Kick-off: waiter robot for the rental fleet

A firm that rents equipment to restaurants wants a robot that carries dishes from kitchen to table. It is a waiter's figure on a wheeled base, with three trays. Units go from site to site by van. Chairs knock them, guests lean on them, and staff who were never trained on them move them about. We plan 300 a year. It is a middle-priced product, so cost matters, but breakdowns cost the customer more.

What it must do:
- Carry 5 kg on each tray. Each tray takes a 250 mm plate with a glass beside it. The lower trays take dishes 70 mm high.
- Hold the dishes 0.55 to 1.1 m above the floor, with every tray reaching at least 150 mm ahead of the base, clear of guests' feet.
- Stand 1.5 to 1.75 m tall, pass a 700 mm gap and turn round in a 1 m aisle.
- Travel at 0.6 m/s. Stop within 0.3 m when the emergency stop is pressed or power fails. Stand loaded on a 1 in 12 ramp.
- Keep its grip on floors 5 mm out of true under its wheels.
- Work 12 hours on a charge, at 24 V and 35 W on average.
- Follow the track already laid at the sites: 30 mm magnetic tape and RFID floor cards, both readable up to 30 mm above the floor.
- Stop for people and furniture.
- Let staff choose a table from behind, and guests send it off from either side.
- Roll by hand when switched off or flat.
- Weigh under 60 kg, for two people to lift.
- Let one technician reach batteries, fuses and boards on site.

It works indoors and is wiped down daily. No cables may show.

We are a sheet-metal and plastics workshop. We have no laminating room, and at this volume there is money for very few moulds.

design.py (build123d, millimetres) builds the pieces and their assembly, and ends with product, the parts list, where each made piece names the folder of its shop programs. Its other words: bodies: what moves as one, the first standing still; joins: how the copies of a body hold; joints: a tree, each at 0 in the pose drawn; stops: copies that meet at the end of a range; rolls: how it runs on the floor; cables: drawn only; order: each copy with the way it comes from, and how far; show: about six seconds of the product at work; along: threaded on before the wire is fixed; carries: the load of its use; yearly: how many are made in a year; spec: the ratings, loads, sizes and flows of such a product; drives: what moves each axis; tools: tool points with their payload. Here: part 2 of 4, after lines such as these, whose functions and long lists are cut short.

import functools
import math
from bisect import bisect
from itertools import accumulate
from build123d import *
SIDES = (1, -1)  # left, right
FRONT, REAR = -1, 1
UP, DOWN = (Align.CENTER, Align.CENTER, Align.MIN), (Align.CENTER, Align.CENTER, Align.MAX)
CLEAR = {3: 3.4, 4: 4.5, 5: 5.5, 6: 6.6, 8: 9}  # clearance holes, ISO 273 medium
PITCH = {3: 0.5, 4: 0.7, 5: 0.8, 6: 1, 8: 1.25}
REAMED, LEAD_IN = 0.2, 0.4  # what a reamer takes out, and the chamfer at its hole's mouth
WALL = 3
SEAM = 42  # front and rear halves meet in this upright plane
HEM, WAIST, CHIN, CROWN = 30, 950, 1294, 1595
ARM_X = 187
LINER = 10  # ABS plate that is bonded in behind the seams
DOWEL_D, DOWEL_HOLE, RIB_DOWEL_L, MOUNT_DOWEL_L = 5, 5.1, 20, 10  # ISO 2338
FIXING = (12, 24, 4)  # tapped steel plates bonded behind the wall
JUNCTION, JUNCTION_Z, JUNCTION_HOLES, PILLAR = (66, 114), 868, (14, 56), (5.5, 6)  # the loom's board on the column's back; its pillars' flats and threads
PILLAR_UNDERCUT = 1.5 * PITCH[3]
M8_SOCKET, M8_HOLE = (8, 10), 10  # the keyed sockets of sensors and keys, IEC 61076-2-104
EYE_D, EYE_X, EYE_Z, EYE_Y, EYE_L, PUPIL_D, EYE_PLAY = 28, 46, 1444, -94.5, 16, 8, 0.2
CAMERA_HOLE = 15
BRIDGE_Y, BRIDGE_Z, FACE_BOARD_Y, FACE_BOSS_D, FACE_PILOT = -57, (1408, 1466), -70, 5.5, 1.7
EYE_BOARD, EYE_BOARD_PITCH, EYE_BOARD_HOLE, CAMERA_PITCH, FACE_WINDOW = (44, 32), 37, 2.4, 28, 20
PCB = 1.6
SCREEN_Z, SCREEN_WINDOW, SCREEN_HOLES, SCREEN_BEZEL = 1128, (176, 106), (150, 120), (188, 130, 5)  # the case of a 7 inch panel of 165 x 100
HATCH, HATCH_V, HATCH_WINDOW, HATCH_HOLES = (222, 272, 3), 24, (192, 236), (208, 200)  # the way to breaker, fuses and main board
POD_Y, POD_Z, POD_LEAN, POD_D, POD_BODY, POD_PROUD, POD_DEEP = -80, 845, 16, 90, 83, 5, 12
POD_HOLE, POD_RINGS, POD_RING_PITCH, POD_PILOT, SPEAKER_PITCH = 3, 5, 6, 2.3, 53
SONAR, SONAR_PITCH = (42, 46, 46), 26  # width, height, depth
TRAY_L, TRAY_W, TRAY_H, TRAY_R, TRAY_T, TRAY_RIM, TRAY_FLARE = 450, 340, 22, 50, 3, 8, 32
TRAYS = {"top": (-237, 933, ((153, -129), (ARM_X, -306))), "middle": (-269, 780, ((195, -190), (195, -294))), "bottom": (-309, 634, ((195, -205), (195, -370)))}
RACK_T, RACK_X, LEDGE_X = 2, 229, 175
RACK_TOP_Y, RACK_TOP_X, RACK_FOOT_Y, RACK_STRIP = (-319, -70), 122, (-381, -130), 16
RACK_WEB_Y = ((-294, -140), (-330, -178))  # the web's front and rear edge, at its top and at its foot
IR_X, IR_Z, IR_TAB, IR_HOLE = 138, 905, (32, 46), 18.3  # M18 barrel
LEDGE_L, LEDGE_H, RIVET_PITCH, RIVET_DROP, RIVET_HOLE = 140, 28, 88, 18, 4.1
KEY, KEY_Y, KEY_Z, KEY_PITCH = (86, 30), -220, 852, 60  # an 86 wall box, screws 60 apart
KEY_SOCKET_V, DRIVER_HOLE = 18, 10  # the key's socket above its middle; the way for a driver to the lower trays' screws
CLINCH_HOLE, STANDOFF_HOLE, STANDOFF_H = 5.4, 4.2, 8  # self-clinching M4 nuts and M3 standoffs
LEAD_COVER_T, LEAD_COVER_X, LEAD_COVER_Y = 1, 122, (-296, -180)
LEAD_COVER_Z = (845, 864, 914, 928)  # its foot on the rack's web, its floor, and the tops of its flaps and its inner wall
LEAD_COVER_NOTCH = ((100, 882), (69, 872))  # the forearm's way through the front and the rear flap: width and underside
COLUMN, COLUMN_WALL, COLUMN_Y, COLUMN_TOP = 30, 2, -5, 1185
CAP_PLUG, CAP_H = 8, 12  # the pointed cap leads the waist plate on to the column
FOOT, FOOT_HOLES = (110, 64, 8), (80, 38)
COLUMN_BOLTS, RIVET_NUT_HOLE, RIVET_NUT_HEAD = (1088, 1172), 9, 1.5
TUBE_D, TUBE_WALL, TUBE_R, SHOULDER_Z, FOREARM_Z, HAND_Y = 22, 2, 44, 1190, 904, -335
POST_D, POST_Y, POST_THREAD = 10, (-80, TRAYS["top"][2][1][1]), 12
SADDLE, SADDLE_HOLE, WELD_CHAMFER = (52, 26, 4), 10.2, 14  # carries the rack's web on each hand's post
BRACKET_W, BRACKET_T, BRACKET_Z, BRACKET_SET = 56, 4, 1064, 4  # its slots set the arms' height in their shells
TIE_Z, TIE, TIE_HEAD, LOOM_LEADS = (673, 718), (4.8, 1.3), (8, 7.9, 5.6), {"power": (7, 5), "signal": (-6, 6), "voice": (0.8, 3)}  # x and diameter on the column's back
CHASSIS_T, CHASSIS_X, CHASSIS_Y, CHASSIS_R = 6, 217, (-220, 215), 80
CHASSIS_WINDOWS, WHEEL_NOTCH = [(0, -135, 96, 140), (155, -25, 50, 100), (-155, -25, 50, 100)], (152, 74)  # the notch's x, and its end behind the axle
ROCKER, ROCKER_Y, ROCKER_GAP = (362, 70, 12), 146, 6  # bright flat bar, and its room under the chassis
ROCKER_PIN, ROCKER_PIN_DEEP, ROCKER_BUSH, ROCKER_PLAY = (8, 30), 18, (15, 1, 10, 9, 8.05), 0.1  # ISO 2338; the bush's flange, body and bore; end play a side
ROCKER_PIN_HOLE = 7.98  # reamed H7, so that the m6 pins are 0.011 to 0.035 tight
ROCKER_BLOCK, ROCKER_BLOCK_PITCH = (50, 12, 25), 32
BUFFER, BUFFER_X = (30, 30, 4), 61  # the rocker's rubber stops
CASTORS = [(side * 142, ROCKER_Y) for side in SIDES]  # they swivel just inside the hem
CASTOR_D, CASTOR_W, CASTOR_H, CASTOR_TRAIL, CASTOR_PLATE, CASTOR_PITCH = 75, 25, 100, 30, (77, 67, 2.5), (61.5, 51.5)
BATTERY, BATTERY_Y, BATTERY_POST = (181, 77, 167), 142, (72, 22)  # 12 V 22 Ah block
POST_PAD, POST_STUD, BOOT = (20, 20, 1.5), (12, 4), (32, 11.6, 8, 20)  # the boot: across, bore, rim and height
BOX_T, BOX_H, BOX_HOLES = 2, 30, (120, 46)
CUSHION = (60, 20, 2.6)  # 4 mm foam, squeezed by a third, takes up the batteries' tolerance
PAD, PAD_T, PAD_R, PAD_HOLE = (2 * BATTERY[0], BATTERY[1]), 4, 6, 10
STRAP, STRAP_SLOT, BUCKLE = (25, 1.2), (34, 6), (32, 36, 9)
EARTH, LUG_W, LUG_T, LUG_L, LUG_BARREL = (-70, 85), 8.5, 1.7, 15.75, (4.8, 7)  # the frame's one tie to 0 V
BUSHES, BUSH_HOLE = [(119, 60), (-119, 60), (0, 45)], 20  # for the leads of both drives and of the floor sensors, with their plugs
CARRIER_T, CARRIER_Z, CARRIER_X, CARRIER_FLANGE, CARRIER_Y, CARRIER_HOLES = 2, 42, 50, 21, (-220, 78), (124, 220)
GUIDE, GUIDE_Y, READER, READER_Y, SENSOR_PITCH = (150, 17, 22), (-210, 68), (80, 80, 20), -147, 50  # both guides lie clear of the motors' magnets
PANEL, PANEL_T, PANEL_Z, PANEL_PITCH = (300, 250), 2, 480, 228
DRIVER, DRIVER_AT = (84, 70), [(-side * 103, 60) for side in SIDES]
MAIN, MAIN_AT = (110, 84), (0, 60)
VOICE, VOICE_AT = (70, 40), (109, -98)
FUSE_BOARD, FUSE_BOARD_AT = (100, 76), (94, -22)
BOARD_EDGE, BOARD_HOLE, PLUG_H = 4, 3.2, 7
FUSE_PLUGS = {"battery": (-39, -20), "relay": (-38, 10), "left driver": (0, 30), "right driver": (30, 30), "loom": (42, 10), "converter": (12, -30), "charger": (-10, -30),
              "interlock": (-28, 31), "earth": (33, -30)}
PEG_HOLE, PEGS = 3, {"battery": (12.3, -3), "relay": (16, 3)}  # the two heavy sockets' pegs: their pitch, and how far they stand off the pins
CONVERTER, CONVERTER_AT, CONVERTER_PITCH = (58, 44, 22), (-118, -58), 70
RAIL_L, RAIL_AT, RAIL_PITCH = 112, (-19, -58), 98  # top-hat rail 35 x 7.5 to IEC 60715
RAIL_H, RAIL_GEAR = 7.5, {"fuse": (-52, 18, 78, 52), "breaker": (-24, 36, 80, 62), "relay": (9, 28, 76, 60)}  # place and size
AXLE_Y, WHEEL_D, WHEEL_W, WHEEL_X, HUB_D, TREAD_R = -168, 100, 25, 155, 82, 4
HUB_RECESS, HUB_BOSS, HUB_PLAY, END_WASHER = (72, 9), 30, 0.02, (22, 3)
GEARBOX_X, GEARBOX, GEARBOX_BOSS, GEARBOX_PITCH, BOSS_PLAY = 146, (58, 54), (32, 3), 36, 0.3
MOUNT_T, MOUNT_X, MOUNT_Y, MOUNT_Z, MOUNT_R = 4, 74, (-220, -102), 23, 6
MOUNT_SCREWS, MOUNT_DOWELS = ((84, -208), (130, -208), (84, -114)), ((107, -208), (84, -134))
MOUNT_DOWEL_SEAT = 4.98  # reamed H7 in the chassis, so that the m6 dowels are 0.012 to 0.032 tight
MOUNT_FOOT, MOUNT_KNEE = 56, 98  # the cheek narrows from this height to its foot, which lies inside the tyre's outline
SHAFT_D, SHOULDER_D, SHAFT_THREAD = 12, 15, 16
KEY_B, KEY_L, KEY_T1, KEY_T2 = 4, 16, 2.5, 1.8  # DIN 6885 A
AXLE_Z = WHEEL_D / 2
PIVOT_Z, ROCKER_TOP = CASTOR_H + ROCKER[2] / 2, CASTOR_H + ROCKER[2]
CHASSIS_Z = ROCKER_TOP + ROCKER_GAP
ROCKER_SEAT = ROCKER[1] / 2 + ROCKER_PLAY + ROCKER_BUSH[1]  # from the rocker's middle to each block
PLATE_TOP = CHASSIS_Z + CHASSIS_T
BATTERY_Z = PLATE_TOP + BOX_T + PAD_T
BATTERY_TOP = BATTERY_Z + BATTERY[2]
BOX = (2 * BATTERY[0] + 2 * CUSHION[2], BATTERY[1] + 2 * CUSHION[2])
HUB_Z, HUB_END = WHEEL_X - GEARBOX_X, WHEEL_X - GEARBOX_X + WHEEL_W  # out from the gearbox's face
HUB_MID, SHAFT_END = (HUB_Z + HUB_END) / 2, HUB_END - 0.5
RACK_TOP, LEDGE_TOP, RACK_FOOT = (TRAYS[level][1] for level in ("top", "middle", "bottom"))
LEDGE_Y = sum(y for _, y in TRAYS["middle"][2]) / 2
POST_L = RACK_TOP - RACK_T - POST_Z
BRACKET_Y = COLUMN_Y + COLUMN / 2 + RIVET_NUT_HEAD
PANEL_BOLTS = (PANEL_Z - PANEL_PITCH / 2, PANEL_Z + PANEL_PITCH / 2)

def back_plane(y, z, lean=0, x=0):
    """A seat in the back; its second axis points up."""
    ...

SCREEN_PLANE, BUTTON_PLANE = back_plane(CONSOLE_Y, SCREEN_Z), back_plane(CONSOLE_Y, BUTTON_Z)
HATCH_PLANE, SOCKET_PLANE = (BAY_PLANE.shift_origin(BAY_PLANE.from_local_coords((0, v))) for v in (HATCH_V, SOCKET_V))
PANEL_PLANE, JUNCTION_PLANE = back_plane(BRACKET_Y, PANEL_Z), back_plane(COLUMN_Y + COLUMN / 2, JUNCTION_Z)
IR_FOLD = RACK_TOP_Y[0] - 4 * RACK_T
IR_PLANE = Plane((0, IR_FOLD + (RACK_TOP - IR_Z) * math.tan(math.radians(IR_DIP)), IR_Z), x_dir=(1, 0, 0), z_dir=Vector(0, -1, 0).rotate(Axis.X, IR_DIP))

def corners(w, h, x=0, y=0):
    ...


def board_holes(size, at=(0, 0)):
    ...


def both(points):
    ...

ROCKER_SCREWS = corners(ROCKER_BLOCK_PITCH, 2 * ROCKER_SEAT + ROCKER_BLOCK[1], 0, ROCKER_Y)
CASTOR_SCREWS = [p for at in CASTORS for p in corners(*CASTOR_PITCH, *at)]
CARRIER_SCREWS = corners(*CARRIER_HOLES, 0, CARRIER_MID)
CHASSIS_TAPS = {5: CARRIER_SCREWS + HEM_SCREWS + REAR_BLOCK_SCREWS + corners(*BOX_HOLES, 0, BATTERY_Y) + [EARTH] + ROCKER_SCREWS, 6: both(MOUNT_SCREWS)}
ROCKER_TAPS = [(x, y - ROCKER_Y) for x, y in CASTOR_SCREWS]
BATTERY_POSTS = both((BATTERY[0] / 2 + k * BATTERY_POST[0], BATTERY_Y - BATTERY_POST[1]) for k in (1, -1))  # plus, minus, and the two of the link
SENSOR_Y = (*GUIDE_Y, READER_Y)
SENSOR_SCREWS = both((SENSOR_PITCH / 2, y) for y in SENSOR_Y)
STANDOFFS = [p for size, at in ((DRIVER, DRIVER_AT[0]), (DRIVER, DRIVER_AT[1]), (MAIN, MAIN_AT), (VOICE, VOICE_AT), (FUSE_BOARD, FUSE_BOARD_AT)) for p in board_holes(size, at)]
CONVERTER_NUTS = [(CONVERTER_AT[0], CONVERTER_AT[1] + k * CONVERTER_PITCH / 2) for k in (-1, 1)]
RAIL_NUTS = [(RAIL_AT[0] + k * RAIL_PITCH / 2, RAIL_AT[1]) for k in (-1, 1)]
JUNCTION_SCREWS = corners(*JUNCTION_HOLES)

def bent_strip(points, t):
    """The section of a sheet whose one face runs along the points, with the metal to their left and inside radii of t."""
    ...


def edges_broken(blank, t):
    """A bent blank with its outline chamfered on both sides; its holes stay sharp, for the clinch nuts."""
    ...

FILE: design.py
def left_rack_blank():
    t, out, foot = RACK_T, RACK_X + RACK_T, RACK_FOOT - RACK_T
    (top_front, top_rear), (low_front, low_rear) = RACK_WEB_Y
    high, low, tip = RACK_TOP - RACK_STRIP, foot + RACK_STRIP, Vector(IR_X, IR_FOLD, RACK_TOP) - IR_PLANE.y_dir * IR_TAB[1]
    channel = bent_strip([(LEDGE_X, foot), (out, foot), (out, RACK_TOP), (RACK_TOP_X, RACK_TOP)], t)
    tab = bent_strip([(RACK_TOP_Y[0], RACK_TOP), (IR_FOLD, RACK_TOP), (tip.Y, tip.Z)], t)
    with BuildPart() as plate:
        with BuildSketch(Plane.XZ):
            add(channel)
        extrude(amount=500, dir=(0, -1, 0))
        with BuildSketch(Plane.YZ) as side:
            Polygon((RACK_FOOT_Y[0], foot - 9), (RACK_FOOT_Y[1], foot - 9), (RACK_FOOT_Y[1], low), (low_rear, low), (top_rear, high), (RACK_TOP_Y[1], high),
                    (RACK_TOP_Y[1], RACK_TOP + 9), (RACK_TOP_Y[0], RACK_TOP + 9), (RACK_TOP_Y[0], high), (top_front, high), (low_front, low), (RACK_FOOT_Y[0], low), align=None)
            fillet(side.vertices(), 6)
        extrude(amount=out + 1, mode=Mode.INTERSECT)
        with BuildSketch(Plane.YZ.offset(IR_X - IR_TAB[0] / 2)):  # the tab of the infrared sensor
            add(tab)
        extrude(amount=IR_TAB[0], dir=(1, 0, 0))
        fillet(plate.edges().filter_by(Axis(tip, IR_PLANE.z_dir)).sort_by_distance(tip)[:2], 6)
        with Locations(IR_PLANE), Locations((IR_X, 0)):
            Cylinder(IR_HOLE / 2, 4 * t, mode=Mode.SUBTRACT)
        with Locations(*[(ARM_X, y, RACK_TOP) for y in POST_Y]):
            Cylinder(CLEAR[4] / 2, 4 * t, mode=Mode.SUBTRACT)
        with Locations(*[(*p, RACK_TOP) for p in (*TRAYS["middle"][2], TRAYS["bottom"][2][0])]):
            Cylinder(DRIVER_HOLE / 2, 4 * t, mode=Mode.SUBTRACT)
        with Locations((*TRAYS["top"][2][0], RACK_TOP), *[(*p, RACK_FOOT) for p in TRAYS["bottom"][2]]):
            Cylinder(CLINCH_HOLE / 2, 4 * t, mode=Mode.SUBTRACT)
        with BuildSketch(Plane.YZ.offset(RACK_X)):
            with Locations((LEDGE_Y, LEDGE_TOP - RIVET_DROP)), GridLocations(RIVET_PITCH, 0, 2, 1):
                Circle(RIVET_HOLE / 2)
            with Locations((KEY_Y, KEY_Z)):
                with GridLocations(KEY_PITCH, 0, 2, 1):
                    Circle(CLEAR[4] / 2)
                with Locations((0, KEY_SOCKET_V)):
                    Circle(M8_HOLE / 2)
        extrude(amount=t, mode=Mode.SUBTRACT)
    return plate.part


def right_rack_blank():
    left = left_rack_blank()
    with BuildPart() as plate:
        add(left)
        mirror(about=Plane.YZ, mode=Mode.REPLACE)
    return plate.part


def make_left_rack_plate():
    return edges_broken(left_rack_blank(), RACK_T)


def make_right_rack_plate():
    return edges_broken(right_rack_blank(), RACK_T)


def make_ledge():
    angle = bent_strip([(RACK_X, -LEDGE_H), (RACK_X, 0), (LEDGE_X, 0)], RACK_T)
    with BuildPart() as ledge:
        with BuildSketch(Plane.XZ):
            add(angle)
        extrude(amount=LEDGE_L / 2, both=True)
        fillet(ledge.edges().filter_by(Axis.Z).group_by(Axis.X)[0] + ledge.edges().filter_by(Axis.X).group_by(Axis.Z)[0], 5)
        with Locations(*[(x, y - LEDGE_Y) for x, y in TRAYS["middle"][2]]):
            Cylinder(CLINCH_HOLE / 2, 4 * RACK_T, mode=Mode.SUBTRACT)
        with Locations(Plane.YZ.offset(RACK_X)), Locations((0, -RIVET_DROP)), GridLocations(RIVET_PITCH, 0, 2, 1):
            Cylinder(RIVET_HOLE / 2, 4 * RACK_T, mode=Mode.SUBTRACT)
    return ledge.part


def make_left_lead_cover():
    """Hides the leads between forearm and rack; the key's screws hold it."""
    t, x, (front, rear), (foot, floor, flap, top) = LEAD_COVER_T, LEAD_COVER_X, LEAD_COVER_Y, LEAD_COVER_Z
    folds = (front - 4 * t, rear + 4 * t)
    across = bent_strip([(RACK_X, foot), (RACK_X, floor), (x, floor), (x, top)], t)
    along = bent_strip([(folds[1], flap), (folds[1], floor), (folds[0], floor), (folds[0], flap)], t)
    with BuildPart() as cover:
        with BuildSketch(Plane.XZ.offset(-front)):
            add(across)
        extrude(amount=rear - front, dir=(0, 1, 0))
        fillet(cover.edges().filter_by(Axis.X).group_by(Axis.Z)[0], 5)
        with BuildSketch(Plane.YZ.offset(x + 4 * t)):
            add(along)
        extrude(amount=RACK_X - x - 7 * t, dir=(1, 0, 0))
        for fold, (wide, under) in zip(folds, LEAD_COVER_NOTCH):
            with Locations((RACK_X - 8, fold, under)):
                Box(wide, 6 * t, 100, align=(Align.MAX, Align.CENTER, Align.MIN), mode=Mode.SUBTRACT)
        with Locations(Plane.YZ.offset(RACK_X)), Locations((KEY_Y, KEY_Z)), GridLocations(KEY_PITCH, 0, 2, 1):
            Cylinder(CLEAR[4] / 2, 4 * t, mode=Mode.SUBTRACT)
    return cover.part


def make_right_lead_cover():
    left = make_left_lead_cover()
    with BuildPart() as cover:
        add(left)
        mirror(about=Plane.YZ, mode=Mode.REPLACE)
    return cover.part


# ---------------------------------------------------------------- frame

def make_column():
    with BuildPart() as column:
        with BuildSketch():
            RectangleRounded(COLUMN, COLUMN, 2 * COLUMN_WALL)
            RectangleRounded(COLUMN - 2 * COLUMN_WALL, COLUMN - 2 * COLUMN_WALL, COLUMN_WALL, mode=Mode.SUBTRACT)
        extrude(amount=COLUMN_TOP - PLATE_TOP - FOOT[2])
        with Locations(*[Plane((0, 0, z - PLATE_TOP - FOOT[2]), z_dir=(0, 1, 0)) for z in COLUMN_BOLTS + PANEL_BOLTS]):
            Cylinder(RIVET_NUT_HOLE / 2, COLUMN, align=UP, mode=Mode.SUBTRACT)
        with Locations(*[Plane((u, 0, JUNCTION_Z + v - PLATE_TOP - FOOT[2]), z_dir=(0, 1, 0)) for u, v in JUNCTION_SCREWS]):
            Cylinder(3 / 2, COLUMN, align=UP, mode=Mode.SUBTRACT)  # M3
    return column.part


def make_column_foot():
    with BuildPart() as foot:
        with BuildSketch():
            RectangleRounded(*FOOT[:2], 8)
            with GridLocations(*FOOT_HOLES, 2, 2):
                Circle(6 / 2, mode=Mode.SUBTRACT)  # M6
        extrude(amount=FOOT[2])
    return foot.part


def make_arm_frame():
    """One tube from hand to hand."""
    left = [(ARM_X, HAND_Y, FOREARM_Z), (ARM_X, SEAM, FOREARM_Z), (ARM_X, SEAM, SHOULDER_Z)]
    with BuildPart() as frame:
        with BuildLine() as path:
            FilletPolyline(*left, *[(-x, y, z) for x, y, z in left[::-1]], radius=TUBE_R)
        with BuildSketch(Plane(left[0], z_dir=(0, 1, 0))):
            Circle(TUBE_D / 2)
            Circle(TUBE_D / 2 - TUBE_WALL, mode=Mode.SUBTRACT)
        sweep(path=path.wire())
        with Locations(*[(x, y, FOREARM_Z) for x, y in both((ARM_X, y) for y in POST_Y)]):
            Cylinder(POST_D / 2, 2 * TUBE_D, mode=Mode.SUBTRACT)
    return frame.part


def make_arm_post():
    with BuildPart() as post:
        Cylinder(POST_D / 2 - 0.05, POST_L, align=DOWN)
        chamfer(post.edges().filter_by(GeomType.CIRCLE).sort_by(Axis.Z)[-1], 0.5)
        tapped_hole(4, POST_THREAD)
    return post.part


def make_arm_saddle():
    """Its origin lies on the post, level with its top."""
    long, wide, t = SADDLE
    with BuildPart() as saddle:
        with BuildSketch():
            with Locations(((long - wide) / 2, 0)):
                RectangleRounded(long, wide, 4)
        extrude(amount=-t)
        CounterSinkHole(SADDLE_HOLE / 2, WELD_CHAMFER / 2, counter_sink_angle=90)
    return saddle.part


def tapped_hole(d, depth):
    """A blind thread down from the working plane, with its deeper core hole and the drill's point."""
    core = d - PITCH[d]
    Cylinder(d / 2, depth, align=DOWN, mode=Mode.SUBTRACT)
    Cylinder(core / 2, depth + 3, align=DOWN, mode=Mode.SUBTRACT)
    with Locations((0, 0, -depth - 3)):
        Cone(0, core / 2, 0.3 * core, align=DOWN, mode=Mode.SUBTRACT)


def make_shoulder_bracket():
    tip, w = SEAM + TUBE_D / 2 + 8, BRACKET_W / 2
    channel = bent_strip([(-w, tip), (-w, BRACKET_Y), (w, BRACKET_Y), (w, tip)], BRACKET_T)
    with BuildPart() as bracket:
        with BuildSketch(Plane.XY.offset(BRACKET_Z)):
            add(channel)
        extrude(amount=SHOULDER_Z - BRACKET_Z, dir=(0, 0, 1))
        with BuildSketch(Plane.YZ):
            Polygon((BRACKET_Y + 24, BRACKET_Z), (tip, BRACKET_Z), (tip, SHOULDER_Z - TUBE_D), align=None)
            with Locations((SEAM, SHOULDER_Z)):  # the cradle that the arm frame is welded in
                Circle(TUBE_D / 2 + 0.1)
        extrude(amount=BRACKET_W, both=True, mode=Mode.SUBTRACT)
        with BuildSketch(*[back_plane(BRACKET_Y, z) for z in COLUMN_BOLTS]):
            SlotCenterToCenter(BRACKET_SET, CLEAR[6], rotation=90)
        extrude(amount=BRACKET_T, mode=Mode.SUBTRACT)
    return bracket.part


# ---------------------------------------------------------------- base

def make_chassis():
    with BuildPart() as chassis:
        with BuildSketch():
            with Locations((0, sum(CHASSIS_Y) / 2)):
                RectangleRounded(2 * CHASSIS_X, CHASSIS_Y[1] - CHASSIS_Y[0], CHASSIS_R)
            with Locations(*both([(WHEEL_NOTCH[0] + 100, AXLE_Y + WHEEL_NOTCH[1] - 100)])):
                RectangleRounded(200, 200, 6, mode=Mode.SUBTRACT)
            for x, y, w, h in CHASSIS_WINDOWS:
                with Locations((x, y)):
                    RectangleRounded(w, h, 10, mode=Mode.SUBTRACT)
            with Locations(*corners(BATTERY[0], BOX[1] + 2 * BOX_T + STRAP_SLOT[1], 0, BATTERY_Y)):
                SlotOverall(*STRAP_SLOT, mode=Mode.SUBTRACT)
            for d, places in ((CLEAR[6], corners(*FOOT_HOLES, 0, COLUMN_Y)), (BUSH_HOLE, BUSHES), (MOUNT_DOWEL_SEAT, both(MOUNT_DOWELS)), *CHASSIS_TAPS.items()):
                with Locations(*places):
                    Circle(d / 2, mode=Mode.SUBTRACT)
        extrude(amount=CHASSIS_T)
    return chassis.part


def make_rocker():
    """Carries both castors; its origin lies on the pivot, between the two pins."""
    r, deep = ROCKER_PIN_HOLE / 2, ROCKER_PIN_DEEP + 1
    with BuildPart() as rocker:
        Box(*ROCKER)
        with Locations(*ROCKER_TAPS):
            Hole(8 / 2)  # M8
        with Locations(*[Plane((0, half * ROCKER[1] / 2, 0), z_dir=(0, half, 0)) for half in (FRONT, REAR)]):
            CounterSinkHole(r, r + LEAD_IN, deep, counter_sink_angle=90)
            with Locations((0, 0, -deep)):
                Cone(0, r, 0.6 * r, align=DOWN, mode=Mode.SUBTRACT)
    return rocker.part


def make_rocker_block():
    """Its origin lies on the pivot, in the face that looks at the rocker."""
    r = ROCKER_BUSH[2] / 2
    with BuildPart() as block:
        with Locations((0, ROCKER_BLOCK[1] / 2, CHASSIS_Z - PIVOT_Z)):
            Box(*ROCKER_BLOCK, align=DOWN)
            with GridLocations(ROCKER_BLOCK_PITCH, 0, 2, 1):
                Hole(CLEAR[5] / 2)
        with Locations(Plane.XZ):
            CounterSinkHole(r, r + LEAD_IN, counter_sink_angle=90)
    return block.part


def make_battery_box():
    t = BOX_T
    walls = [bent_strip([(-size / 2 - t, BOX_H), (-size / 2 - t, 0), (size / 2 + t, 0), (size / 2 + t, BOX_H)], t) for size in BOX]
    with BuildPart() as box:
        for plane, wall, long in zip((Plane.XZ, Plane.YZ), walls, BOX[::-1]):
            with BuildSketch(plane):
                add(wall)
            extrude(amount=long / 2 - 2 * t, both=True)
        with GridLocations(*BOX_HOLES, 2, 2):
            Cylinder(CLEAR[5] / 2, 4 * t, mode=Mode.SUBTRACT)
    return box.part


def make_battery_pad():
    with BuildPart() as pad:
        with BuildSketch():
            RectangleRounded(*PAD, PAD_R)
            with GridLocations(*BOX_HOLES, 2, 2):
                Circle(PAD_HOLE / 2, mode=Mode.SUBTRACT)  # round the screws' heads
        extrude(amount=PAD_T)
    return pad.part


def make_board_panel():
    with BuildPart() as panel:
        with BuildSketch():
            RectangleRounded(*PANEL, 10)
            for d, places in ((CLEAR[6], [(0, z - PANEL_Z) for z in PANEL_BOLTS]), (STANDOFF_HOLE, STANDOFFS), (CLINCH_HOLE, CONVERTER_NUTS + RAIL_NUTS)):
                with Locations(*places):
                    Circle(d / 2, mode=Mode.SUBTRACT)
        extrude(amount=PANEL_T)
    return panel.part


def carrier_blank():
    x, tip, top = CARRIER_X, CARRIER_X + CARRIER_FLANGE, CHASSIS_Z - CARRIER_T
    hat = bent_strip([(-tip, top), (-x, top), (-x, CARRIER_Z), (x, CARRIER_Z), (x, top), (tip, top)], CARRIER_T)
    with BuildPart() as carrier:
        with BuildSketch(Plane.XZ.offset(-CARRIER_Y[0])):
            add(hat)
        extrude(amount=CARRIER_Y[1] - CARRIER_Y[0], dir=(0, 1, 0))
        with BuildSketch():
            for d, places in ((CLEAR[5], CARRIER_SCREWS), (CLEAR[4], SENSOR_SCREWS), (M8_HOLE, [(0, y) for y in SENSOR_Y])):
                with Locations(*places):
                    Circle(d / 2)
        extrude(amount=CHASSIS_Z, mode=Mode.SUBTRACT)
    return carrier.part


def make_sensor_carrier():
    """Aluminium, to leave the field of the floor tape alone."""
    return edges_broken(carrier_blank(), CARRIER_T)


def bare_board(size, holes, d, pegs=()):
    with BuildPart() as board:
        with BuildSketch():
            RectangleRounded(*size, 2)
            with Locations(*holes):
                Circle(d / 2, mode=Mode.SUBTRACT)
            if pegs:
                with Locations(*pegs):
                    Circle(PEG_HOLE / 2, mode=Mode.SUBTRACT)
        extrude(amount=PCB)
    return board.part


def make_main_board():
    return bare_board(MAIN, board_holes(MAIN), BOARD_HOLE)


def make_driver_board():
    return bare_board(DRIVER, board_holes(DRIVER), BOARD_HOLE)


def make_fuse_board():
    pegs = [(FUSE_PLUGS[name][0] + side * pitch / 2, FUSE_PLUGS[name][1] + off) for name, (pitch, off) in PEGS.items() for side in SIDES]
    return bare_board(FUSE_BOARD, board_holes(FUSE_BOARD), BOARD_HOLE, pegs)


def make_junction_board():
    return bare_board(JUNCTION, JUNCTION_SCREWS, BOARD_HOLE)


def make_eye_board():
    return bare_board(EYE_BOARD, both([(EYE_BOARD_PITCH / 2, 0)]), EYE_BOARD_HOLE)


# ---------------------------------------------------------------- drive unit

def make_left_motor_mount():
    (front, rear), out = MOUNT_Y, GEARBOX_X + MOUNT_T
    angle = bent_strip([(out, 0), (out, CHASSIS_Z), (MOUNT_X, CHASSIS_Z)], MOUNT_T)
    with BuildPart() as mount:
        with BuildSketch(Plane.XZ.offset(-front)):
            add(angle)
        extrude(amount=rear - front, dir=(0, 1, 0))
        with BuildSketch(Plane.YZ) as cheek:
            Polygon((front, MOUNT_KNEE), (AXLE_Y - MOUNT_FOOT / 2, MOUNT_Z), (AXLE_Y + MOUNT_FOOT / 2, MOUNT_Z), (rear, MOUNT_KNEE), (rear, 2 * CHASSIS_Z), (front, 2 * CHASSIS_Z), align=None)
            fillet(cheek.vertices(), MOUNT_R)
            with Locations((AXLE_Y, AXLE_Z)):
                Circle((GEARBOX_BOSS[0] + BOSS_PLAY) / 2, mode=Mode.SUBTRACT)
                with GridLocations(GEARBOX_PITCH, GEARBOX_PITCH, 2, 2):
                    Circle(CLEAR[5] / 2, mode=Mode.SUBTRACT)
        extrude(amount=out + 1, mode=Mode.INTERSECT)
        fillet(mount.edges().filter_by(Axis.Z).group_by(Axis.X)[0], MOUNT_R)
        with BuildSketch(Plane.XY.offset(CHASSIS_Z)):
            for d, places in ((CLEAR[6], MOUNT_SCREWS), (DOWEL_HOLE, MOUNT_DOWELS)):
                with Locations(*places):
                    Circle(d / 2)
        extrude(amount=-MOUNT_T, mode=Mode.SUBTRACT)
    return mount.part


def make_right_motor_mount():
    left = make_left_motor_mount()
    with BuildPart() as mount:
        add(left)
        mirror(about=Plane.YZ, mode=Mode.REPLACE)
    return mount.part


def make_wheel_washer():
    with BuildPart() as washer:
        Cylinder(END_WASHER[0] / 2, END_WASHER[1], align=UP)
        Hole(CLEAR[4] / 2)
    return washer.part


# ---------------------------------------------------------------- standard parts

BUTTON_HEAD = {3: (5.7, 1.65, 2), 4: (7.6, 2.2, 2.5), 5: (9.5, 2.75, 3), 6: (10.5, 3.3, 4), 8: (14, 4.4, 5)}  # ISO 7380: across, high, key
CAP_HEAD = {6: (10, 6, 5)}  # ISO 4762
PAN_HEAD = {2.2: (4.2, 1.8), 2.9: (5.5, 2.4), 3: (5.6, 2.4)}  # ISO 7045 and tapping screws


def hex_socket(z, key, depth):
    return Solid.extrude(Face(Wire.make_polygon([Vector(key / math.sqrt(3), 0, z).rotate(Axis.Z, 60 * k) for k in range(6)])), (0, 0, -depth))


def make_button_screw(d, length):
    across, high, key = BUTTON_HEAD[d]
    with BuildPart() as screw:
        with BuildSketch(Plane.XZ):
            with BuildLine():
                Polyline((0.7 * key, high), (0, high), (0, -length), (0.39 * d, -length), (d / 2, 0.12 * d - length), (d / 2, 0), (across / 2, 0), (across / 2, 0.15 * high))
                RadiusArc((across / 2, 0.15 * high), (0.7 * key, high), -0.65 * across)
            make_face()
        revolve(axis=Axis.Z)
        add(hex_socket(high, key, 0.6 * high), mode=Mode.SUBTRACT)
    return screw.part


def make_cap_screw(d, length):
    across, high, key = CAP_HEAD[d]
    with BuildPart() as screw:
        Cylinder(across / 2, high, align=UP)
        Cylinder(d / 2, length, align=DOWN)
        chamfer([screw.edges().sort_by(Axis.Z)[k] for k in (0, -1)], 0.1 * d)
        add(hex_socket(high, key, 0.55 * high), mode=Mode.SUBTRACT)
    return screw.part


def make_pan_screw(d, length):
    across, high = PAN_HEAD[d]
    with BuildPart() as screw:
        Cylinder(across / 2, high, align=UP)
        fillet(screw.edges().sort_by(Axis.Z)[-1], 0.5 * high)
        Cylinder(d / 2, length, align=DOWN)
        chamfer(screw.edges().sort_by(Axis.Z)[0], 0.12 * d if d == 3 else 0.35 * d)
        with Locations((0, 0, high)), PolarLocations(0, 2, angular_range=180):
            Box(0.5 * across, 0.12 * across, high, mode=Mode.SUBTRACT)
    return screw.part


def make_dowel(d, length):
    with BuildPart() as dowel:
        Cylinder(d / 2, length, align=UP)
        chamfer(dowel.edges().filter_by(GeomType.CIRCLE), 0.5)
    return dowel.part


def make_nut(d, size):
    flats, high = size
    with BuildPart() as nut:
        with BuildSketch():
            RegularPolygon(flats / 2, 6, major_radius=False)
            Circle(d / 2, mode=Mode.SUBTRACT)
        extrude(amount=high)
    return nut.part


def make_ring(outer, bore, high, align=UP):
    """Inserts, standoffs, washers, ring nuts and button caps."""
    with BuildPart() as ring:
        Cylinder(outer / 2, high, align=align)
        if bore:
            Hole(bore / 2)
    return ring.part


def make_flanged(flange, t, body, length, bore):
    """A flange on z = 0 and a body below it: clinch nuts, rivet nuts and bushes."""
    with BuildPart() as piece:
        Cylinder(flange / 2, t, align=UP)
        Cylinder(body / 2, length, align=DOWN)
        Hole(bore / 2)
    return piece.part


def make_rivet_nut():
    nut = make_flanged(13, RIVET_NUT_HEAD, 8.9, 14, 6)
    with BuildPart() as bored:
        add(nut)
        Cylinder(3.6, 15, mode=Mode.SUBTRACT)  # the neck that folds
    return bored.part


def make_rivet():
    grip = 2 * RACK_T
    with BuildPart() as rivet:
        with BuildSketch(Plane.XZ):
            with BuildLine():
                Polyline((0, 0.5), (0, -grip - 5.5), (1.8, -grip - 5.5), (2.2, -grip - 4), (2.9, -grip - 1.6), (2.9, -grip), (2, -grip), (2, 0), (4.2, 0), (4.2, 0.6))
                RadiusArc((4.2, 0.6), (1.2, 1.7), -7)
                Polyline((1.2, 1.7), (1.2, 0.5), (0, 0.5))
            make_face()
        revolve(axis=Axis.Z)
    return rivet.part


def make_key():
    with BuildPart() as key:
        with BuildSketch():
            SlotOverall(KEY_L, KEY_B)
        extrude(amount=KEY_B)
    return key.part


def make_earth_lug():
    d, long = LUG_BARREL
    with BuildPart() as lug:
        with BuildSketch():
            Circle(LUG_W / 2)
            Rectangle(LUG_W / 2 + 0.1, LUG_W, align=(Align.MIN, Align.CENTER))
            Circle(5.3 / 2, mode=Mode.SUBTRACT)
        extrude(amount=LUG_T)
        for x, wide, high, r in ((LUG_W / 2, LUG_W, LUG_T, 0.2 * LUG_T), (LUG_L - long, d, d, d / 2 - 0.02)):  # the flat palm opens into the barrel
            with BuildSketch(Plane.YZ.offset(x)):
                RectangleRounded(wide, high, r, align=(Align.CENTER, Align.MIN))
        loft()
        with Locations(Plane((LUG_L, 0, d / 2), z_dir=(1, 0, 0))):
            Cylinder(d / 2, long, align=DOWN)
            Hole(3.1 / 2, long)
        with Locations((LUG_L - long + 1.3, 0, d)):
            Cylinder(0.8, d, mode=Mode.SUBTRACT)
    return lug.part


def make_snap_bush():
    """Its flange lies on the chassis, and its barb catches under it."""
    r = BUSH_HOLE / 2 - 0.1
    with BuildPart() as bush:
        with BuildSketch(Plane.XZ):
            Polygon((r - 1.5, 1.5), (r + 2, 1.5), (r + 2, 0), (r, 0), (r, -CHASSIS_T - 0.3), (r + 0.6, -CHASSIS_T - 0.3), (r - 0.3, -11), (r - 1.5, -11), align=None)
        revolve(axis=Axis.Z)
        with Locations((0, 0, -2)), PolarLocations(0, 2, angular_range=180):  # four fingers
            Box(4 * r, 1.5, 10, align=DOWN, mode=Mode.SUBTRACT)
    return bush.part


def make_column_cap():
    with BuildPart() as cap:
        with BuildSketch():
            RectangleRounded(COLUMN, COLUMN, 2 * COLUMN_WALL)
        with BuildSketch(Plane.XY.offset(CAP_H)):
            RectangleRounded(COLUMN / 3, COLUMN / 3, 2 * COLUMN_WALL)
        loft()
        with BuildSketch():
            RectangleRounded(COLUMN - 2 * COLUMN_WALL, COLUMN - 2 * COLUMN_WALL, COLUMN_WALL)
        extrude(amount=-CAP_PLUG)
    return cap.part


def make_post_boot():
    """Stretched over a battery's post and lug; the lead leaves by its sleeve."""
    across, bore, rim, high = BOOT
    with BuildPart() as boot:
        Cylinder(across / 2, rim, align=UP)
        with Locations((0, 0, rim)):
            Cone(across / 2, 4, high - rim, align=UP)
        Box(*POST_PAD, align=UP, mode=Mode.SUBTRACT)
        Cylinder(bore / 2, rim + 4, align=UP, mode=Mode.SUBTRACT)
        Hole(2.3)
    return boot.part


def make_battery_strap():
    """Round a battery, its box and the chassis, with the buckle on top; z = 0 is the chassis's underside."""
    (wide, t), low, high, top = STRAP, BOX[1] / 2 + BOX_T, BATTERY[1] / 2, BATTERY_TOP - CHASSIS_Z
    half = [(low, 0), (low, CHASSIS_T + BOX_H), (high, top)]
    with BuildPart() as strap:
        with BuildSketch(Plane.YZ):
            bundle = Polygon(*half, *[(-y, z) for y, z in half[::-1]], align=None)
            offset(amount=t)
            add(bundle, mode=Mode.SUBTRACT)
        extrude(amount=wide / 2, both=True)
        with Locations((0, 0, top)):
            Box(*BUCKLE, align=UP)
    return strap.part


def make_cable_tie():
    """Drawn tight round the column and the leads on its back."""
    (wide, t), half = TIE, COLUMN / 2
    reach, deep = (max(sizes) + 0.6 for sizes in zip(*((abs(x) + d / 2, d) for x, d in LOOM_LEADS.values())))
    with BuildPart() as tie:
        with BuildSketch() as loop:
            Polygon((-half, -half), (half, -half), (half, half), (reach, half + deep), (-reach, half + deep), (-half, half), align=None)
            fillet(loop.vertices(), 2 * COLUMN_WALL)
            bundle = loop.sketch
            offset(amount=t)
            add(bundle, mode=Mode.SUBTRACT)
        extrude(amount=wide / 2, both=True)
        with Locations(Plane.YZ.offset(half)):
            Box(*TIE_HEAD, align=UP)
    return tie.part



MOTOR_D, STAGE_L, MOTOR_L, BRAKE, ENCODER, MOTOR_SOCKET = 52, 32, 80, (46, 25), (38, 14), (5, 10, 22)
MOTOR_START = GEARBOX[0] / 2 + STAGE_L
MOTOR_TAIL = MOTOR_START + MOTOR_L + BRAKE[1] + ENCODER[1]


def along_motor(x):
    return Plane((x, 0, -GEARBOX[1] / 2), x_dir=(0, 1, 0), z_dir=(1, 0, 0))

def make_gearbox():
    """A planetary stage and a bevel pair. This and the other pieces of a drive have z out along the axle from the gearbox's face, and x to the rear."""
    with BuildPart() as box:
        Box(GEARBOX[0], *GEARBOX, align=DOWN)
        fillet(box.edges().filter_by(Axis.Z), 2)
        Cylinder(GEARBOX_BOSS[0] / 2, GEARBOX_BOSS[1], align=UP)
        chamfer(box.edges().sort_by(Axis.Z)[-1], 0.8)
        with Locations(along_motor(MOTOR_START)):
            Cylinder(MOTOR_D / 2, STAGE_L, align=DOWN)
        with GridLocations(GEARBOX_PITCH, GEARBOX_PITCH, 2, 2):
            Cylinder(5 / 2, 10, align=DOWN, mode=Mode.SUBTRACT)  # M5
        Cylinder(SHOULDER_D / 2 + 0.03, 80, mode=Mode.SUBTRACT)
    return box.part


def make_motor():
    with BuildPart() as motor:
        with Locations(along_motor(MOTOR_START)):
            Cylinder(MOTOR_D / 2, MOTOR_L, align=UP)
        chamfer(motor.edges().filter_by(GeomType.CIRCLE), 1)
    return motor.part


def make_motor_brake():
    """The spring-applied brake on the motor's tail, and the encoder behind it."""
    with BuildPart() as brake:
        with Locations(along_motor(MOTOR_START + MOTOR_L)):
            Cylinder(BRAKE[0] / 2, BRAKE[1], align=UP)
            Cylinder(ENCODER[0] / 2, BRAKE[1] + ENCODER[1], align=UP)
        with Locations((MOTOR_TAIL + MOTOR_SOCKET[0] / 2, 0, -GEARBOX[1] / 2)):  # keyed eight-way socket: motor, brake and encoder
            Box(*MOTOR_SOCKET)
            Box(MOTOR_SOCKET[0], MOTOR_SOCKET[1] - 2, MOTOR_SOCKET[2] - 2, mode=Mode.SUBTRACT)
    return brake.part


def make_motor_shaft():
    with BuildPart() as shaft:
        with Locations((0, 0, HUB_Z)):
            Cylinder(SHOULDER_D / 2, HUB_Z + 40, align=DOWN)
        Cylinder(SHAFT_D / 2, SHAFT_END, align=UP)
        chamfer(shaft.edges().sort_by(Axis.Z)[-1], 0.8)
        with BuildSketch(Plane.YZ.offset(SHAFT_D / 2 - KEY_T1)):
            with Locations((0, HUB_MID)):
                SlotOverall(KEY_L, KEY_B, rotation=90)
        extrude(amount=KEY_B, mode=Mode.SUBTRACT)
        with Locations((0, 0, SHAFT_END)):
            tapped_hole(4, SHAFT_THREAD)
    return shaft.part


def make_wheel_hub():
    with BuildPart() as hub:
        with Locations((0, 0, HUB_Z)):
            Cylinder(HUB_D / 2, WHEEL_W, align=UP)
            Cylinder((SHAFT_D + HUB_PLAY) / 2, WHEEL_W, align=UP, mode=Mode.SUBTRACT)
        chamfer(hub.edges().filter_by(GeomType.CIRCLE).filter_by(lambda e: e.radius < SHAFT_D), 0.5)
        with Locations((0, 0, HUB_Z)):
            Box(SHAFT_D / 2 + KEY_T2, KEY_B, WHEEL_W, align=(Align.MIN, Align.CENTER, Align.MIN), mode=Mode.SUBTRACT)
        with BuildSketch(Plane.XY.offset(HUB_Z), Plane.XY.offset(HUB_END - HUB_RECESS[1])):
            Circle(HUB_RECESS[0] / 2)
            Circle(HUB_BOSS / 2, mode=Mode.SUBTRACT)
        extrude(amount=HUB_RECESS[1], mode=Mode.SUBTRACT)
    return hub.part


def make_tread():
    with BuildPart() as tread:
        with Locations((0, 0, HUB_MID)):
            Cylinder(WHEEL_D / 2, WHEEL_W)
            fillet(tread.edges().filter_by(GeomType.CIRCLE), TREAD_R)
            Cylinder(HUB_D / 2, WHEEL_W, mode=Mode.SUBTRACT)
    return tread.part


CASTOR_RACE, CASTOR_HUB, CASTOR_AXLE = (50, 9), 32, 8
CASTOR_CROWN, CASTOR_DROP = -CASTOR_PLATE[2] - CASTOR_RACE[1], CASTOR_D / 2 - CASTOR_H


def make_castor_plate():
    t = CASTOR_PLATE[2]
    with BuildPart() as plate:
        Box(*CASTOR_PLATE, align=DOWN)
        fillet(plate.edges().filter_by(Axis.Z), 6)
        with GridLocations(*CASTOR_PITCH, 2, 2):
            Hole(4.1)
        with Locations((0, 0, -t)):  # upper ball race
            Cone(23, 18, 4, align=DOWN)
            Cylinder(5, CASTOR_RACE[1] + t + 0.4, align=DOWN)
        with Locations((0, 0, CASTOR_CROWN - t - 0.2)):  # the king pin, riveted under the fork
            Cone(4.8, 7.4, 2.4, align=DOWN)
    return plate.part


def make_castor_fork():
    t = CASTOR_PLATE[2]
    with BuildPart() as fork:
        with BuildSketch(Plane.YZ):  # bent sheet: a crown and two legs
            with Locations((0, CASTOR_CROWN - CASTOR_H)):
                RectangleRounded(CASTOR_HUB + 2 * t, 2 * CASTOR_H, 2.5 * t)
                RectangleRounded(CASTOR_HUB, 2 * (CASTOR_H - t), 1.5 * t, mode=Mode.SUBTRACT)
        extrude(amount=CASTOR_D, both=True)
        with BuildSketch(Plane.XZ):
            with Locations((-CASTOR_TRAIL, CASTOR_DROP)):
                Circle(1.3 * CASTOR_AXLE)
            with Locations((0, CASTOR_CROWN)):
                Rectangle(*CASTOR_RACE, align=(Align.CENTER, Align.MAX))
            make_hull()
        extrude(amount=CASTOR_HUB, both=True, mode=Mode.INTERSECT)
        with Locations((0, 0, CASTOR_CROWN)):  # lower ball race
            Cone(CASTOR_RACE[0] / 2, 23, CASTOR_RACE[1] / 2, align=UP)
            Cylinder(5.1, 3 * CASTOR_RACE[1], mode=Mode.SUBTRACT)
        with Locations(Plane((-CASTOR_TRAIL, 0, CASTOR_DROP), z_dir=(0, 1, 0))):
            Cylinder(CASTOR_AXLE / 2, CASTOR_HUB + 2 * t + 13)
        with BuildSketch(Plane.XZ.offset(CASTOR_HUB / 2 + t), Plane.XZ.offset(-CASTOR_HUB / 2 - t - 5)):  # the axle's head and nut
            with Locations((-CASTOR_TRAIL, CASTOR_DROP)):
                RegularPolygon(6.5, 6, major_radius=False)
        extrude(amount=5)
    return fork.part


def make_castor_wheel():
    with BuildPart() as wheel:
        with Locations(Plane((-CASTOR_TRAIL, 0, CASTOR_DROP), z_dir=(0, 1, 0))):
            Cylinder(CASTOR_D / 2, CASTOR_W)
            fillet(wheel.edges().filter_by(GeomType.CIRCLE), 4)
            with Locations((0, 0, -CASTOR_W / 2), (0, 0, CASTOR_W / 2)):
                Cylinder(25, 15, mode=Mode.SUBTRACT)
            Cylinder(9.2, CASTOR_HUB - 0.4)
            Cylinder(CASTOR_AXLE / 2 + 0.1, 2 * CASTOR_HUB, mode=Mode.SUBTRACT)
    return wheel.part


def make_battery():
    with BuildPart() as battery:
        Box(*BATTERY, align=UP)
        fillet(battery.edges().filter_by(Axis.Z), 4)
        with Locations(*[(x, y, BATTERY[2]) for x, y in both([(BATTERY_POST[0], -BATTERY_POST[1])])]):  # M5 terminals
            Box(*POST_PAD, align=UP)
            Cylinder(POST_STUD[0] / 2, POST_STUD[1], align=UP)
    return battery.part


def make_rail():
    with BuildPart() as rail:
        with BuildSketch(Plane.YZ):
            Polygon((0, 0), (13.5, 0), (13.5, RAIL_H - 1), (17.5, RAIL_H - 1), (17.5, RAIL_H), (12.5, RAIL_H), (12.5, 1), (0, 1), align=None)
            mirror(about=Plane.YZ)
        extrude(amount=RAIL_L / 2, both=True)
        with GridLocations(RAIL_PITCH, 0, 2, 1):
            Cylinder(CLEAR[4] / 2, 4, mode=Mode.SUBTRACT)
    return rail.part


def make_rail_gear(kind):
    """Switchgear that clips over the rail's lips; its terminals open at both ends."""
    _, wide, long, high = RAIL_GEAR[kind]
    with BuildPart() as gear:
        with BuildSketch(Plane.YZ):
            Polygon((0, RAIL_H), (17.5, RAIL_H), (17.5, RAIL_H - 1), (16, RAIL_H - 1), (16, 3), (long / 2, 3), (long / 2, 0.7 * high + RAIL_H),
                    (22, 0.7 * high + RAIL_H), (22, high + RAIL_H), (0, high + RAIL_H), align=None)
            mirror(about=Plane.YZ)
        extrude(amount=wide / 2, both=True)
        with Locations((0, 0, 0.7 * high + RAIL_H)), GridLocations(9, long - 9, max(wide // 9 - 1, 1), 2):  # terminal screws
            Cylinder(2.5, 6, mode=Mode.SUBTRACT)
        with Locations((0, -8, high + RAIL_H)):
            if kind in ("fuse", "breaker"):  # the fuse's drawer, the breaker's toggle
                Box(wide - 6, 6, 8, align=UP)
    return gear.part


def make_converter():
    long, wide, high = CONVERTER
    with BuildPart() as converter:
        Box(long, wide, high, align=UP)
        with Locations((0, 0, high)), GridLocations(6, 0, 9, 1):  # fins
            Box(3, wide, 10, mode=Mode.SUBTRACT)
        with BuildSketch():
            SlotCenterToCenter(CONVERTER_PITCH, 14)
            with GridLocations(CONVERTER_PITCH, 0, 2, 1):
                Circle(CLEAR[4] / 2, mode=Mode.SUBTRACT)
        extrude(amount=3)
    return converter.part


def make_voice_module():
    board = bare_board(VOICE, board_holes(VOICE), BOARD_HOLE)
    with BuildPart() as module:
        add(board)
        with Locations((-8, 6, PCB)):  # radio can
            Box(26, 18, 3, align=UP)
        with Locations((0, -14, PCB)), GridLocations(17, 0, 3, 1):  # sockets
            Box(12, 6, PLUG_H, align=UP)
    return module.part


def make_pillar():
    flats, stud = PILLAR
    with BuildPart() as pillar:
        Cylinder(0.59 * flats, STANDOFF_H, align=UP)
        chamfer(pillar.edges().filter_by(GeomType.CIRCLE), 0.08 * flats)  # turned ends, which cut the hexagon's corners
        with BuildSketch():
            RegularPolygon(flats / 2, 6, major_radius=False, rotation=30)
        extrude(amount=STANDOFF_H, mode=Mode.INTERSECT)
        with Locations((0, 0, STANDOFF_H)):
            Cylinder(3 / 2, stud, align=DOWN, mode=Mode.SUBTRACT)  # M3
        Cylinder(3 / 2 - 0.65 * PITCH[3], PILLAR_UNDERCUT, align=DOWN)
        with Locations((0, 0, -PILLAR_UNDERCUT)):
            Cylinder(3 / 2, stud - PILLAR_UNDERCUT, align=DOWN)
        chamfer(pillar.edges().group_by(Axis.Z)[0], 0.6 * PITCH[3])
    return pillar.part


def m8_socket(align):
    """Stands on the working plane, or hangs under it."""
    Cylinder(M8_SOCKET[0] / 2, M8_SOCKET[1], align=align)
    Cylinder(M8_SOCKET[0] / 2 - 1, M8_SOCKET[1], align=align, mode=Mode.SUBTRACT)


def make_floor_sensor(size):
    """Hangs under the carrier on two M4 screws."""
    with BuildPart() as sensor:
        Box(*size, align=DOWN)
        fillet(sensor.edges().filter_by(Axis.Z), 3)
        with GridLocations(SENSOR_PITCH, 0, 2, 1):
            Hole(2, 10)
        m8_socket(UP)
    return sensor.part


def make_sonar():
    wide, high, deep = SONAR
    with BuildPart() as sonar:
        Box(wide, high, deep, align=UP)
        fillet(sonar.edges(), 2)
        with Locations((0, 0, deep)):  # the transducer
            Cylinder(12, 3, mode=Mode.SUBTRACT)
            Cylinder(8, 2, align=DOWN)
        with GridLocations(SONAR_PITCH, 0, 2, 1):
            Cylinder(1.5, 16, mode=Mode.SUBTRACT)
        m8_socket(DOWN)
    return sonar.part


IR_NOSE, IR_NUT = 20, (24, 4)
IR_L = 40  # the short barrel: its tail rises toward the rack's flange, and leaves room there to put the plug on


def make_infrared_sensor():
    with BuildPart() as sensor:
        with Locations((0, 0, IR_NOSE)):
            Cylinder(9, IR_L, align=DOWN)
            with GridLocations(7.5, 0, 2, 1):  # sender and receiver
                Cylinder(3, 2, mode=Mode.SUBTRACT)
        with Locations((0, 0, IR_NOSE - IR_L)):
            m8_socket(DOWN)
    return sensor.part


KEY_GLASS = (70, 3)


def make_key_box():
    side, deep = KEY
    with BuildPart() as box:
        Box(side, side, deep, align=UP)
        fillet(box.edges().filter_by(Axis.Z), 4)
        chamfer(box.edges().group_by(Axis.Z)[-1], 1.5)
        with Locations((0, 0, deep)):
            Box(KEY_GLASS[0], KEY_GLASS[0], KEY_GLASS[1] + 1, align=DOWN, mode=Mode.SUBTRACT)
        with GridLocations(KEY_PITCH, 0, 2, 1):
            Cylinder(2, 20, mode=Mode.SUBTRACT)
        with Locations((0, KEY_SOCKET_V)):
            m8_socket(DOWN)
    return box.part


def make_pane(w, h, t, top):
    with BuildPart() as pane:
        with Locations((0, 0, top)):
            Box(w, h, t, align=DOWN)
    return pane.part


SCREEN_GLASS, SCREEN_DEEP, SCREEN_SOCKET, SCREEN_PLUGS = (156, 92, 1.5), 24, (14, 7, 7), {"bus": (-14, -28), "camera": (-16, 8)}


def make_screen():
    with BuildPart() as screen:
        with BuildSketch():
            RectangleRounded(*SCREEN_BEZEL[:2], 12)
            with GridLocations(*SCREEN_HOLES, 2, 2):
                Circle(CLEAR[4] / 2, mode=Mode.SUBTRACT)
        extrude(amount=SCREEN_BEZEL[2])
        with Locations((0, 0, SCREEN_BEZEL[2])):
            Box(*SCREEN_GLASS, align=DOWN, mode=Mode.SUBTRACT)
        with BuildSketch():
            RectangleRounded(SCREEN_WINDOW[0] - 1, SCREEN_WINDOW[1] - 1, 5)
        extrude(amount=-SCREEN_DEEP)
        with Locations(*[(*at, -SCREEN_DEEP) for at in SCREEN_PLUGS.values()]):
            Box(*SCREEN_SOCKET, align=UP, mode=Mode.SUBTRACT)
    return screen.part


def make_camera():
    board = bare_board((CAMERA_PITCH + 5, CAMERA_PITCH + 5), corners(CAMERA_PITCH, CAMERA_PITCH), 2.4)
    with BuildPart() as camera:
        add(board)
        Box(16, 16, 8, align=UP)
        Cylinder(CAMERA_HOLE / 2 - 0.5, FACE_BOARD_Y - EYE_Y, align=UP)
        with Locations((0, 0, FACE_BOARD_Y - EYE_Y)):
            Cone(1.5, 5.5, 2, align=DOWN, mode=Mode.SUBTRACT)
        Box(10, 4, 4, align=DOWN)  # socket
    return camera.part


def make_microphone():
    with BuildPart() as capsule:
        Cylinder(9.7 / 2, 4.5, align=UP)
        fillet(capsule.edges().sort_by(Axis.Z)[-1], 0.25)
    return capsule.part


SPEAKER_FLANGE, SPEAKER_BASKET = 0.8, 19


def make_speaker():
    with BuildPart() as speaker:
        with BuildSketch(Plane.XZ):  # dust cap, cone, basket and magnet
            Polygon((0, -12), (9, -15), (24, 0), (26, 2), (29, SPEAKER_FLANGE), (30, SPEAKER_FLANGE), (25.5, -SPEAKER_BASKET), (22.5, -SPEAKER_BASKET), (22.5, -33), (0, -33), align=None)
        revolve(axis=Axis.Z)
        with BuildSketch():
            RectangleRounded(SPEAKER_PITCH + 8, SPEAKER_PITCH + 8, 4)
            Circle(33)
            Circle(29, mode=Mode.SUBTRACT)
            with GridLocations(SPEAKER_PITCH, SPEAKER_PITCH, 2, 2):
                Circle(1.8, mode=Mode.SUBTRACT)
        extrude(amount=SPEAKER_FLANGE)
        with Locations((0, -25, -SPEAKER_BASKET)):  # solder tags
            Box(10, 8, 1.5, align=DOWN)
    return speaker.part


STOP_TRAVEL, STOP_DEEP, POWER_TRAVEL, POWER_DEEP = 5, 47, 3, 37
BUTTON_CAP, BUTTON_NUT, BUTTON_NUT_Z = (17, 0, 2.5), (25, 3), -2  # of the power and the release button


def make_stop_body():
    with BuildPart() as body:
        Cylinder(29.5 / 2, 11, align=UP)
        fillet(body.edges().sort_by(Axis.Z)[-1], 1.2)
        Cylinder(11, 13, align=DOWN)
        with Locations((0, 0, 11)):
            Cylinder(9.15, STOP_TRAVEL + 1, align=DOWN, mode=Mode.SUBTRACT)
    return body.part


def make_stop_head():
    with BuildPart() as head:
        with Locations((0, 0, 20)):
            Cylinder(20, 19, align=UP)
            fillet(head.edges().sort_by(Axis.Z)[-1], 9.5)
            Cylinder(9, 10, align=DOWN)
    return head.part


def make_stop_contacts():
    with BuildPart() as contacts:
        with Locations((0, 0, -13)):
            Box(29.5, 29.5, 6, align=DOWN)
            fillet(contacts.edges().filter_by(Axis.Z), 2)
        with Locations((0, 0, -STOP_DEEP)):
            Box(9.7, 38, STOP_DEEP - 19, align=UP)
    return contacts.part


def make_button_body():
    with BuildPart() as body:
        Cylinder(12.5, 2.2, align=UP)
        chamfer(body.edges().sort_by(Axis.Z)[-1], 0.8)
        Cylinder(11, 16, align=DOWN)
        Cylinder(10, POWER_DEEP - 7, align=DOWN)
        with GridLocations(5.5, 0, 3, 1):  # solder tabs
            Box(0.5, 2.8, POWER_DEEP, align=DOWN)
        with Locations((0, 0, -POWER_TRAVEL)):
            Cylinder(8.6, 9, align=UP, mode=Mode.SUBTRACT)
    return body.part


def make_button_nut():
    flats, high = BUTTON_NUT
    with BuildPart() as nut:
        with BuildSketch(Plane.XY.offset(BUTTON_NUT_Z)):
            RegularPolygon(flats / 2, 6, major_radius=False)
            Circle(22 / 2 + 0.04, mode=Mode.SUBTRACT)  # M22 x 1
        extrude(amount=-high)
    return nut.part


def make_charge_socket():
    with BuildPart() as socket:
        Cylinder(8, 11.5, align=UP)
        Cylinder(6.6, 11.5, align=UP, mode=Mode.SUBTRACT)
        Cylinder(9.5, 2.5, align=DOWN)
        Cylinder(8, 7.5, align=DOWN)
        with Locations((0, 0, -12)), PolarLocations(3.8, 3, 30):  # pins and solder cups
            Cylinder(1, 21.5, align=UP)
    return socket.part


# ---------------------------------------------------------------- places

def up(x, y, z):
    return Location((x, y, z))


def down(x, y, z):
    return Location((x, y, z), (0, 180, 0))


def outward(side, x, y, z):
    """z points away from the robot's middle, x up."""
    return Location(Plane((side * x, y, z), x_dir=(0, 0, 1), z_dir=(side, 0, 0)))


def forward(x, y, z):
    return Location(Plane((x, y, z), x_dir=(1, 0, 0), z_dir=(0, -1, 0)))


def on(plane, x=0, y=0, z=0):
    return plane.location * Pos(x, y, z)


def on_axle(side, z=0):
    return Location(Plane((side * (GEARBOX_X + z), AXLE_Y, AXLE_Z), x_dir=(0, 1, 0), z_dir=(side, 0, 0)))


def on_pivot(half, out):
    """z points along the rocker's axis, away from its middle."""
    return Location(Plane((0, ROCKER_Y + half * out, PIVOT_Z), x_dir=(1, 0, 0), z_dir=(0, half, 0)))


def in_seam(side, y=SEAM):
    """A rib with its middle at y."""
    return Location(Plane((0, y + side * LINER / 2, 0), x_dir=(side, 0, 0), z_dir=(0, -side, 0)))


def key_place(side):
    return Location(Plane((side * (RACK_X + RACK_T), KEY_Y, KEY_Z), x_dir=(0, side, 0), z_dir=(side, 0, 0)))


FLIP = Rot(0, 180, 0)
CASTOR_PLACES = [up(x, y, CASTOR_H) * Rot(0, 0, -90) for x, y in CASTORS]  # trailing
CUSHION_PLACES = [up(0, BATTERY_Y, PLATE_TOP + BOX_H - CUSHION[1] / 2) * Rot(0, 0, 90 * k) * forward(x, -BOX[1 - k % 2] / 2, 0)
                  for k in range(4) for x in ([0] if k % 2 else [-BATTERY[0] / 2, BATTERY[0] / 2])]
FIXINGS = [on(plane, *p, -WALL - FIXING[2]) * Rot(0, 0, turn) for plane, holes, turn in ((HATCH_PLANE, HATCH_HOLES, 0), (SCREEN_PLANE, SCREEN_HOLES, 90)) for p in corners(*holes)]
TRAY_NUTS = [(x, y, z - RACK_T) for level in ("bottom", "middle", "top") for _, z, screws in [TRAYS[level]] for x, y in both(screws[:1] if level == "top" else screws)]
TRAY_SCREWS = [(x, y, z + TRAY_T) for level in ("bottom", "middle", "top") for _, z, screws in [TRAYS[level]] for x, y in both(screws)]
RIB_PLACES = {half: [in_seam(side, SEAM + half * LINER / 2) for side in SIDES] for half in (FRONT, REAR)}
HEM_PLACES = [up(0, 0, PLATE_TOP), down(0, 0, PLATE_TOP + LINER)]
ELBOW_PLACES = [up(ARM_X, 0, WAIST - LINER / 2), down(-ARM_X, 0, WAIST + LINER / 2)]
SPEAKER_SEAT = -POD_DEEP - SPEAKER_FLANGE

if __name__ == "__main__":
    m4x8, m4x10, m4x12, m5x8, m5x16, m6x10 = (make_button_screw(*size) for size in ((4, 8), (4, 10), (4, 12), (5, 8), (5, 16), (6, 10)))
    tapping, clinch = make_pan_screw(2.9, 9.5), make_flanged(7.9, 2, CLINCH_HOLE, 0.9, 4)

    def copies(piece, places):
        return [place * piece for place in places]

    assembly = Compound(children=[
        # base
        up(0, 0, CHASSIS_Z) * make_chassis(),  # Chassis-1
        up(0, ROCKER_Y, PIVOT_Z) * make_rocker(),  # Rocker-1
        *copies(make_dowel(*ROCKER_PIN), [on_pivot(half, ROCKER[1] / 2 - ROCKER_PIN_DEEP) for half in (FRONT, REAR)]),  # Rocker pin
        *copies(make_flanged(*ROCKER_BUSH), [on_pivot(half, ROCKER_SEAT) * FLIP for half in (FRONT, REAR)]),  # Rocker bush
        *copies(make_rocker_block(), [up(0, ROCKER_Y, PIVOT_Z) * Rot(0, 0, a) * Pos(0, ROCKER_SEAT) for a in (180, 0)]),  # Rocker block
        *copies(make_button_screw(5, 30), [down(x, y, CHASSIS_Z - ROCKER_BLOCK[2]) for x, y in ROCKER_SCREWS]),  # Rocker screw
        *copies(make_pane(*BUFFER, BUFFER[2]), [up(side * BUFFER_X, ROCKER_Y, ROCKER_TOP) for side in SIDES]),  # Rocker buffer
        *copies(make_castor_plate(), [up(x, y, CASTOR_H) for x, y in CASTORS]),  # Castor plate
        *copies(make_castor_fork(), CASTOR_PLACES),  # Castor fork
        *copies(make_castor_wheel(), CASTOR_PLACES),  # Castor wheel
        *copies(make_button_screw(8, 12), [down(x, y, CASTOR_H - CASTOR_PLATE[2]) for x, y in CASTOR_SCREWS]),  # Castor screw
        *copies(make_snap_bush(), [up(x, y, PLATE_TOP) for x, y in BUSHES]),  # Snap bush
        up(0, COLUMN_Y, PLATE_TOP) * make_column_foot(),  # Column foot-1
        up(0, COLUMN_Y, PLATE_TOP + FOOT[2]) * make_column(),  # Column-1
        up(0, COLUMN_Y, COLUMN_TOP) * make_column_cap(),  # Column cap-1
        *copies(make_button_screw(6, 16), [down(x, y, CHASSIS_Z) for x, y in corners(*FOOT_HOLES, 0, COLUMN_Y)]),  # Foot screw
        *copies(make_rivet_nut(), [on(back_plane(COLUMN_Y + COLUMN / 2, z)) for z in COLUMN_BOLTS + PANEL_BOLTS]),  # Rivet nut
        *copies(make_cable_tie(), [up(0, COLUMN_Y, z) for z in TIE_Z]),  # Cable tie
        up(0, 0, 0) * make_sensor_carrier(),  # Sensor carrier-1
        *copies(m5x8, [down(x, y, CHASSIS_Z - CARRIER_T) for x, y in CARRIER_SCREWS]),  # Carrier screw
        *copies(make_floor_sensor(GUIDE), [up(0, y, CARRIER_Z) for y in GUIDE_Y]),  # Guide sensor
        up(0, READER_Y, CARRIER_Z) * make_floor_sensor(READER),  # Card reader-1
        *copies(m4x10, [up(x, y, CARRIER_Z + CARRIER_T) for x, y in SENSOR_SCREWS]),  # Sensor screw
        up(0, BATTERY_Y, PLATE_TOP) * make_battery_box(),  # Battery box-1
        *copies(m5x8, [up(x, y, PLATE_TOP + BOX_T) for x, y in corners(*BOX_HOLES, 0, BATTERY_Y)]),  # Box screw
        up(*EARTH, PLATE_TOP) * Rot(0, 0, -90) * make_earth_lug(),  # Earth lug-1
        up(*EARTH, PLATE_TOP + LUG_T) * m5x8,  # Earth screw-1
        up(0, BATTERY_Y, PLATE_TOP + BOX_T) * make_battery_pad(),  # Battery pad-1
        *copies(make_battery(), [up(side * BATTERY[0] / 2, BATTERY_Y, BATTERY_Z) for side in SIDES]),  # Battery
        *copies(make_pane(*CUSHION, 0), CUSHION_PLACES),  # Battery cushion
        *copies(make_battery_strap(), [up(side * BATTERY[0] / 2, BATTERY_Y, CHASSIS_Z) for side in SIDES]),  # Battery strap
        *copies(make_post_boot(), [up(x, y, BATTERY_TOP) for x, y in BATTERY_POSTS]),  # Post boot
        # board panel
        on(PANEL_PLANE) * make_board_panel(),  # Board panel-1
        *copies(make_button_screw(6, 20), [on(back_plane(BRACKET_Y + PANEL_T, z)) for z in PANEL_BOLTS]),  # Panel screw
        *copies(make_ring(STANDOFF_HOLE, 3, STANDOFF_H), [on(PANEL_PLANE, *p) for p in STANDOFFS]),  # Standoff
        *copies(clinch, [on(PANEL_PLANE, *p) * FLIP for p in CONVERTER_NUTS + RAIL_NUTS]),  # Panel nut
        *copies(make_driver_board(), [on(PANEL_PLANE, *at, STANDOFF_H) for at in DRIVER_AT]),  # Driver board
        on(PANEL_PLANE, *MAIN_AT, STANDOFF_H) * make_main_board(),  # Main board-1
        on(PANEL_PLANE, *VOICE_AT, STANDOFF_H) * make_voice_module(),  # Voice module-1
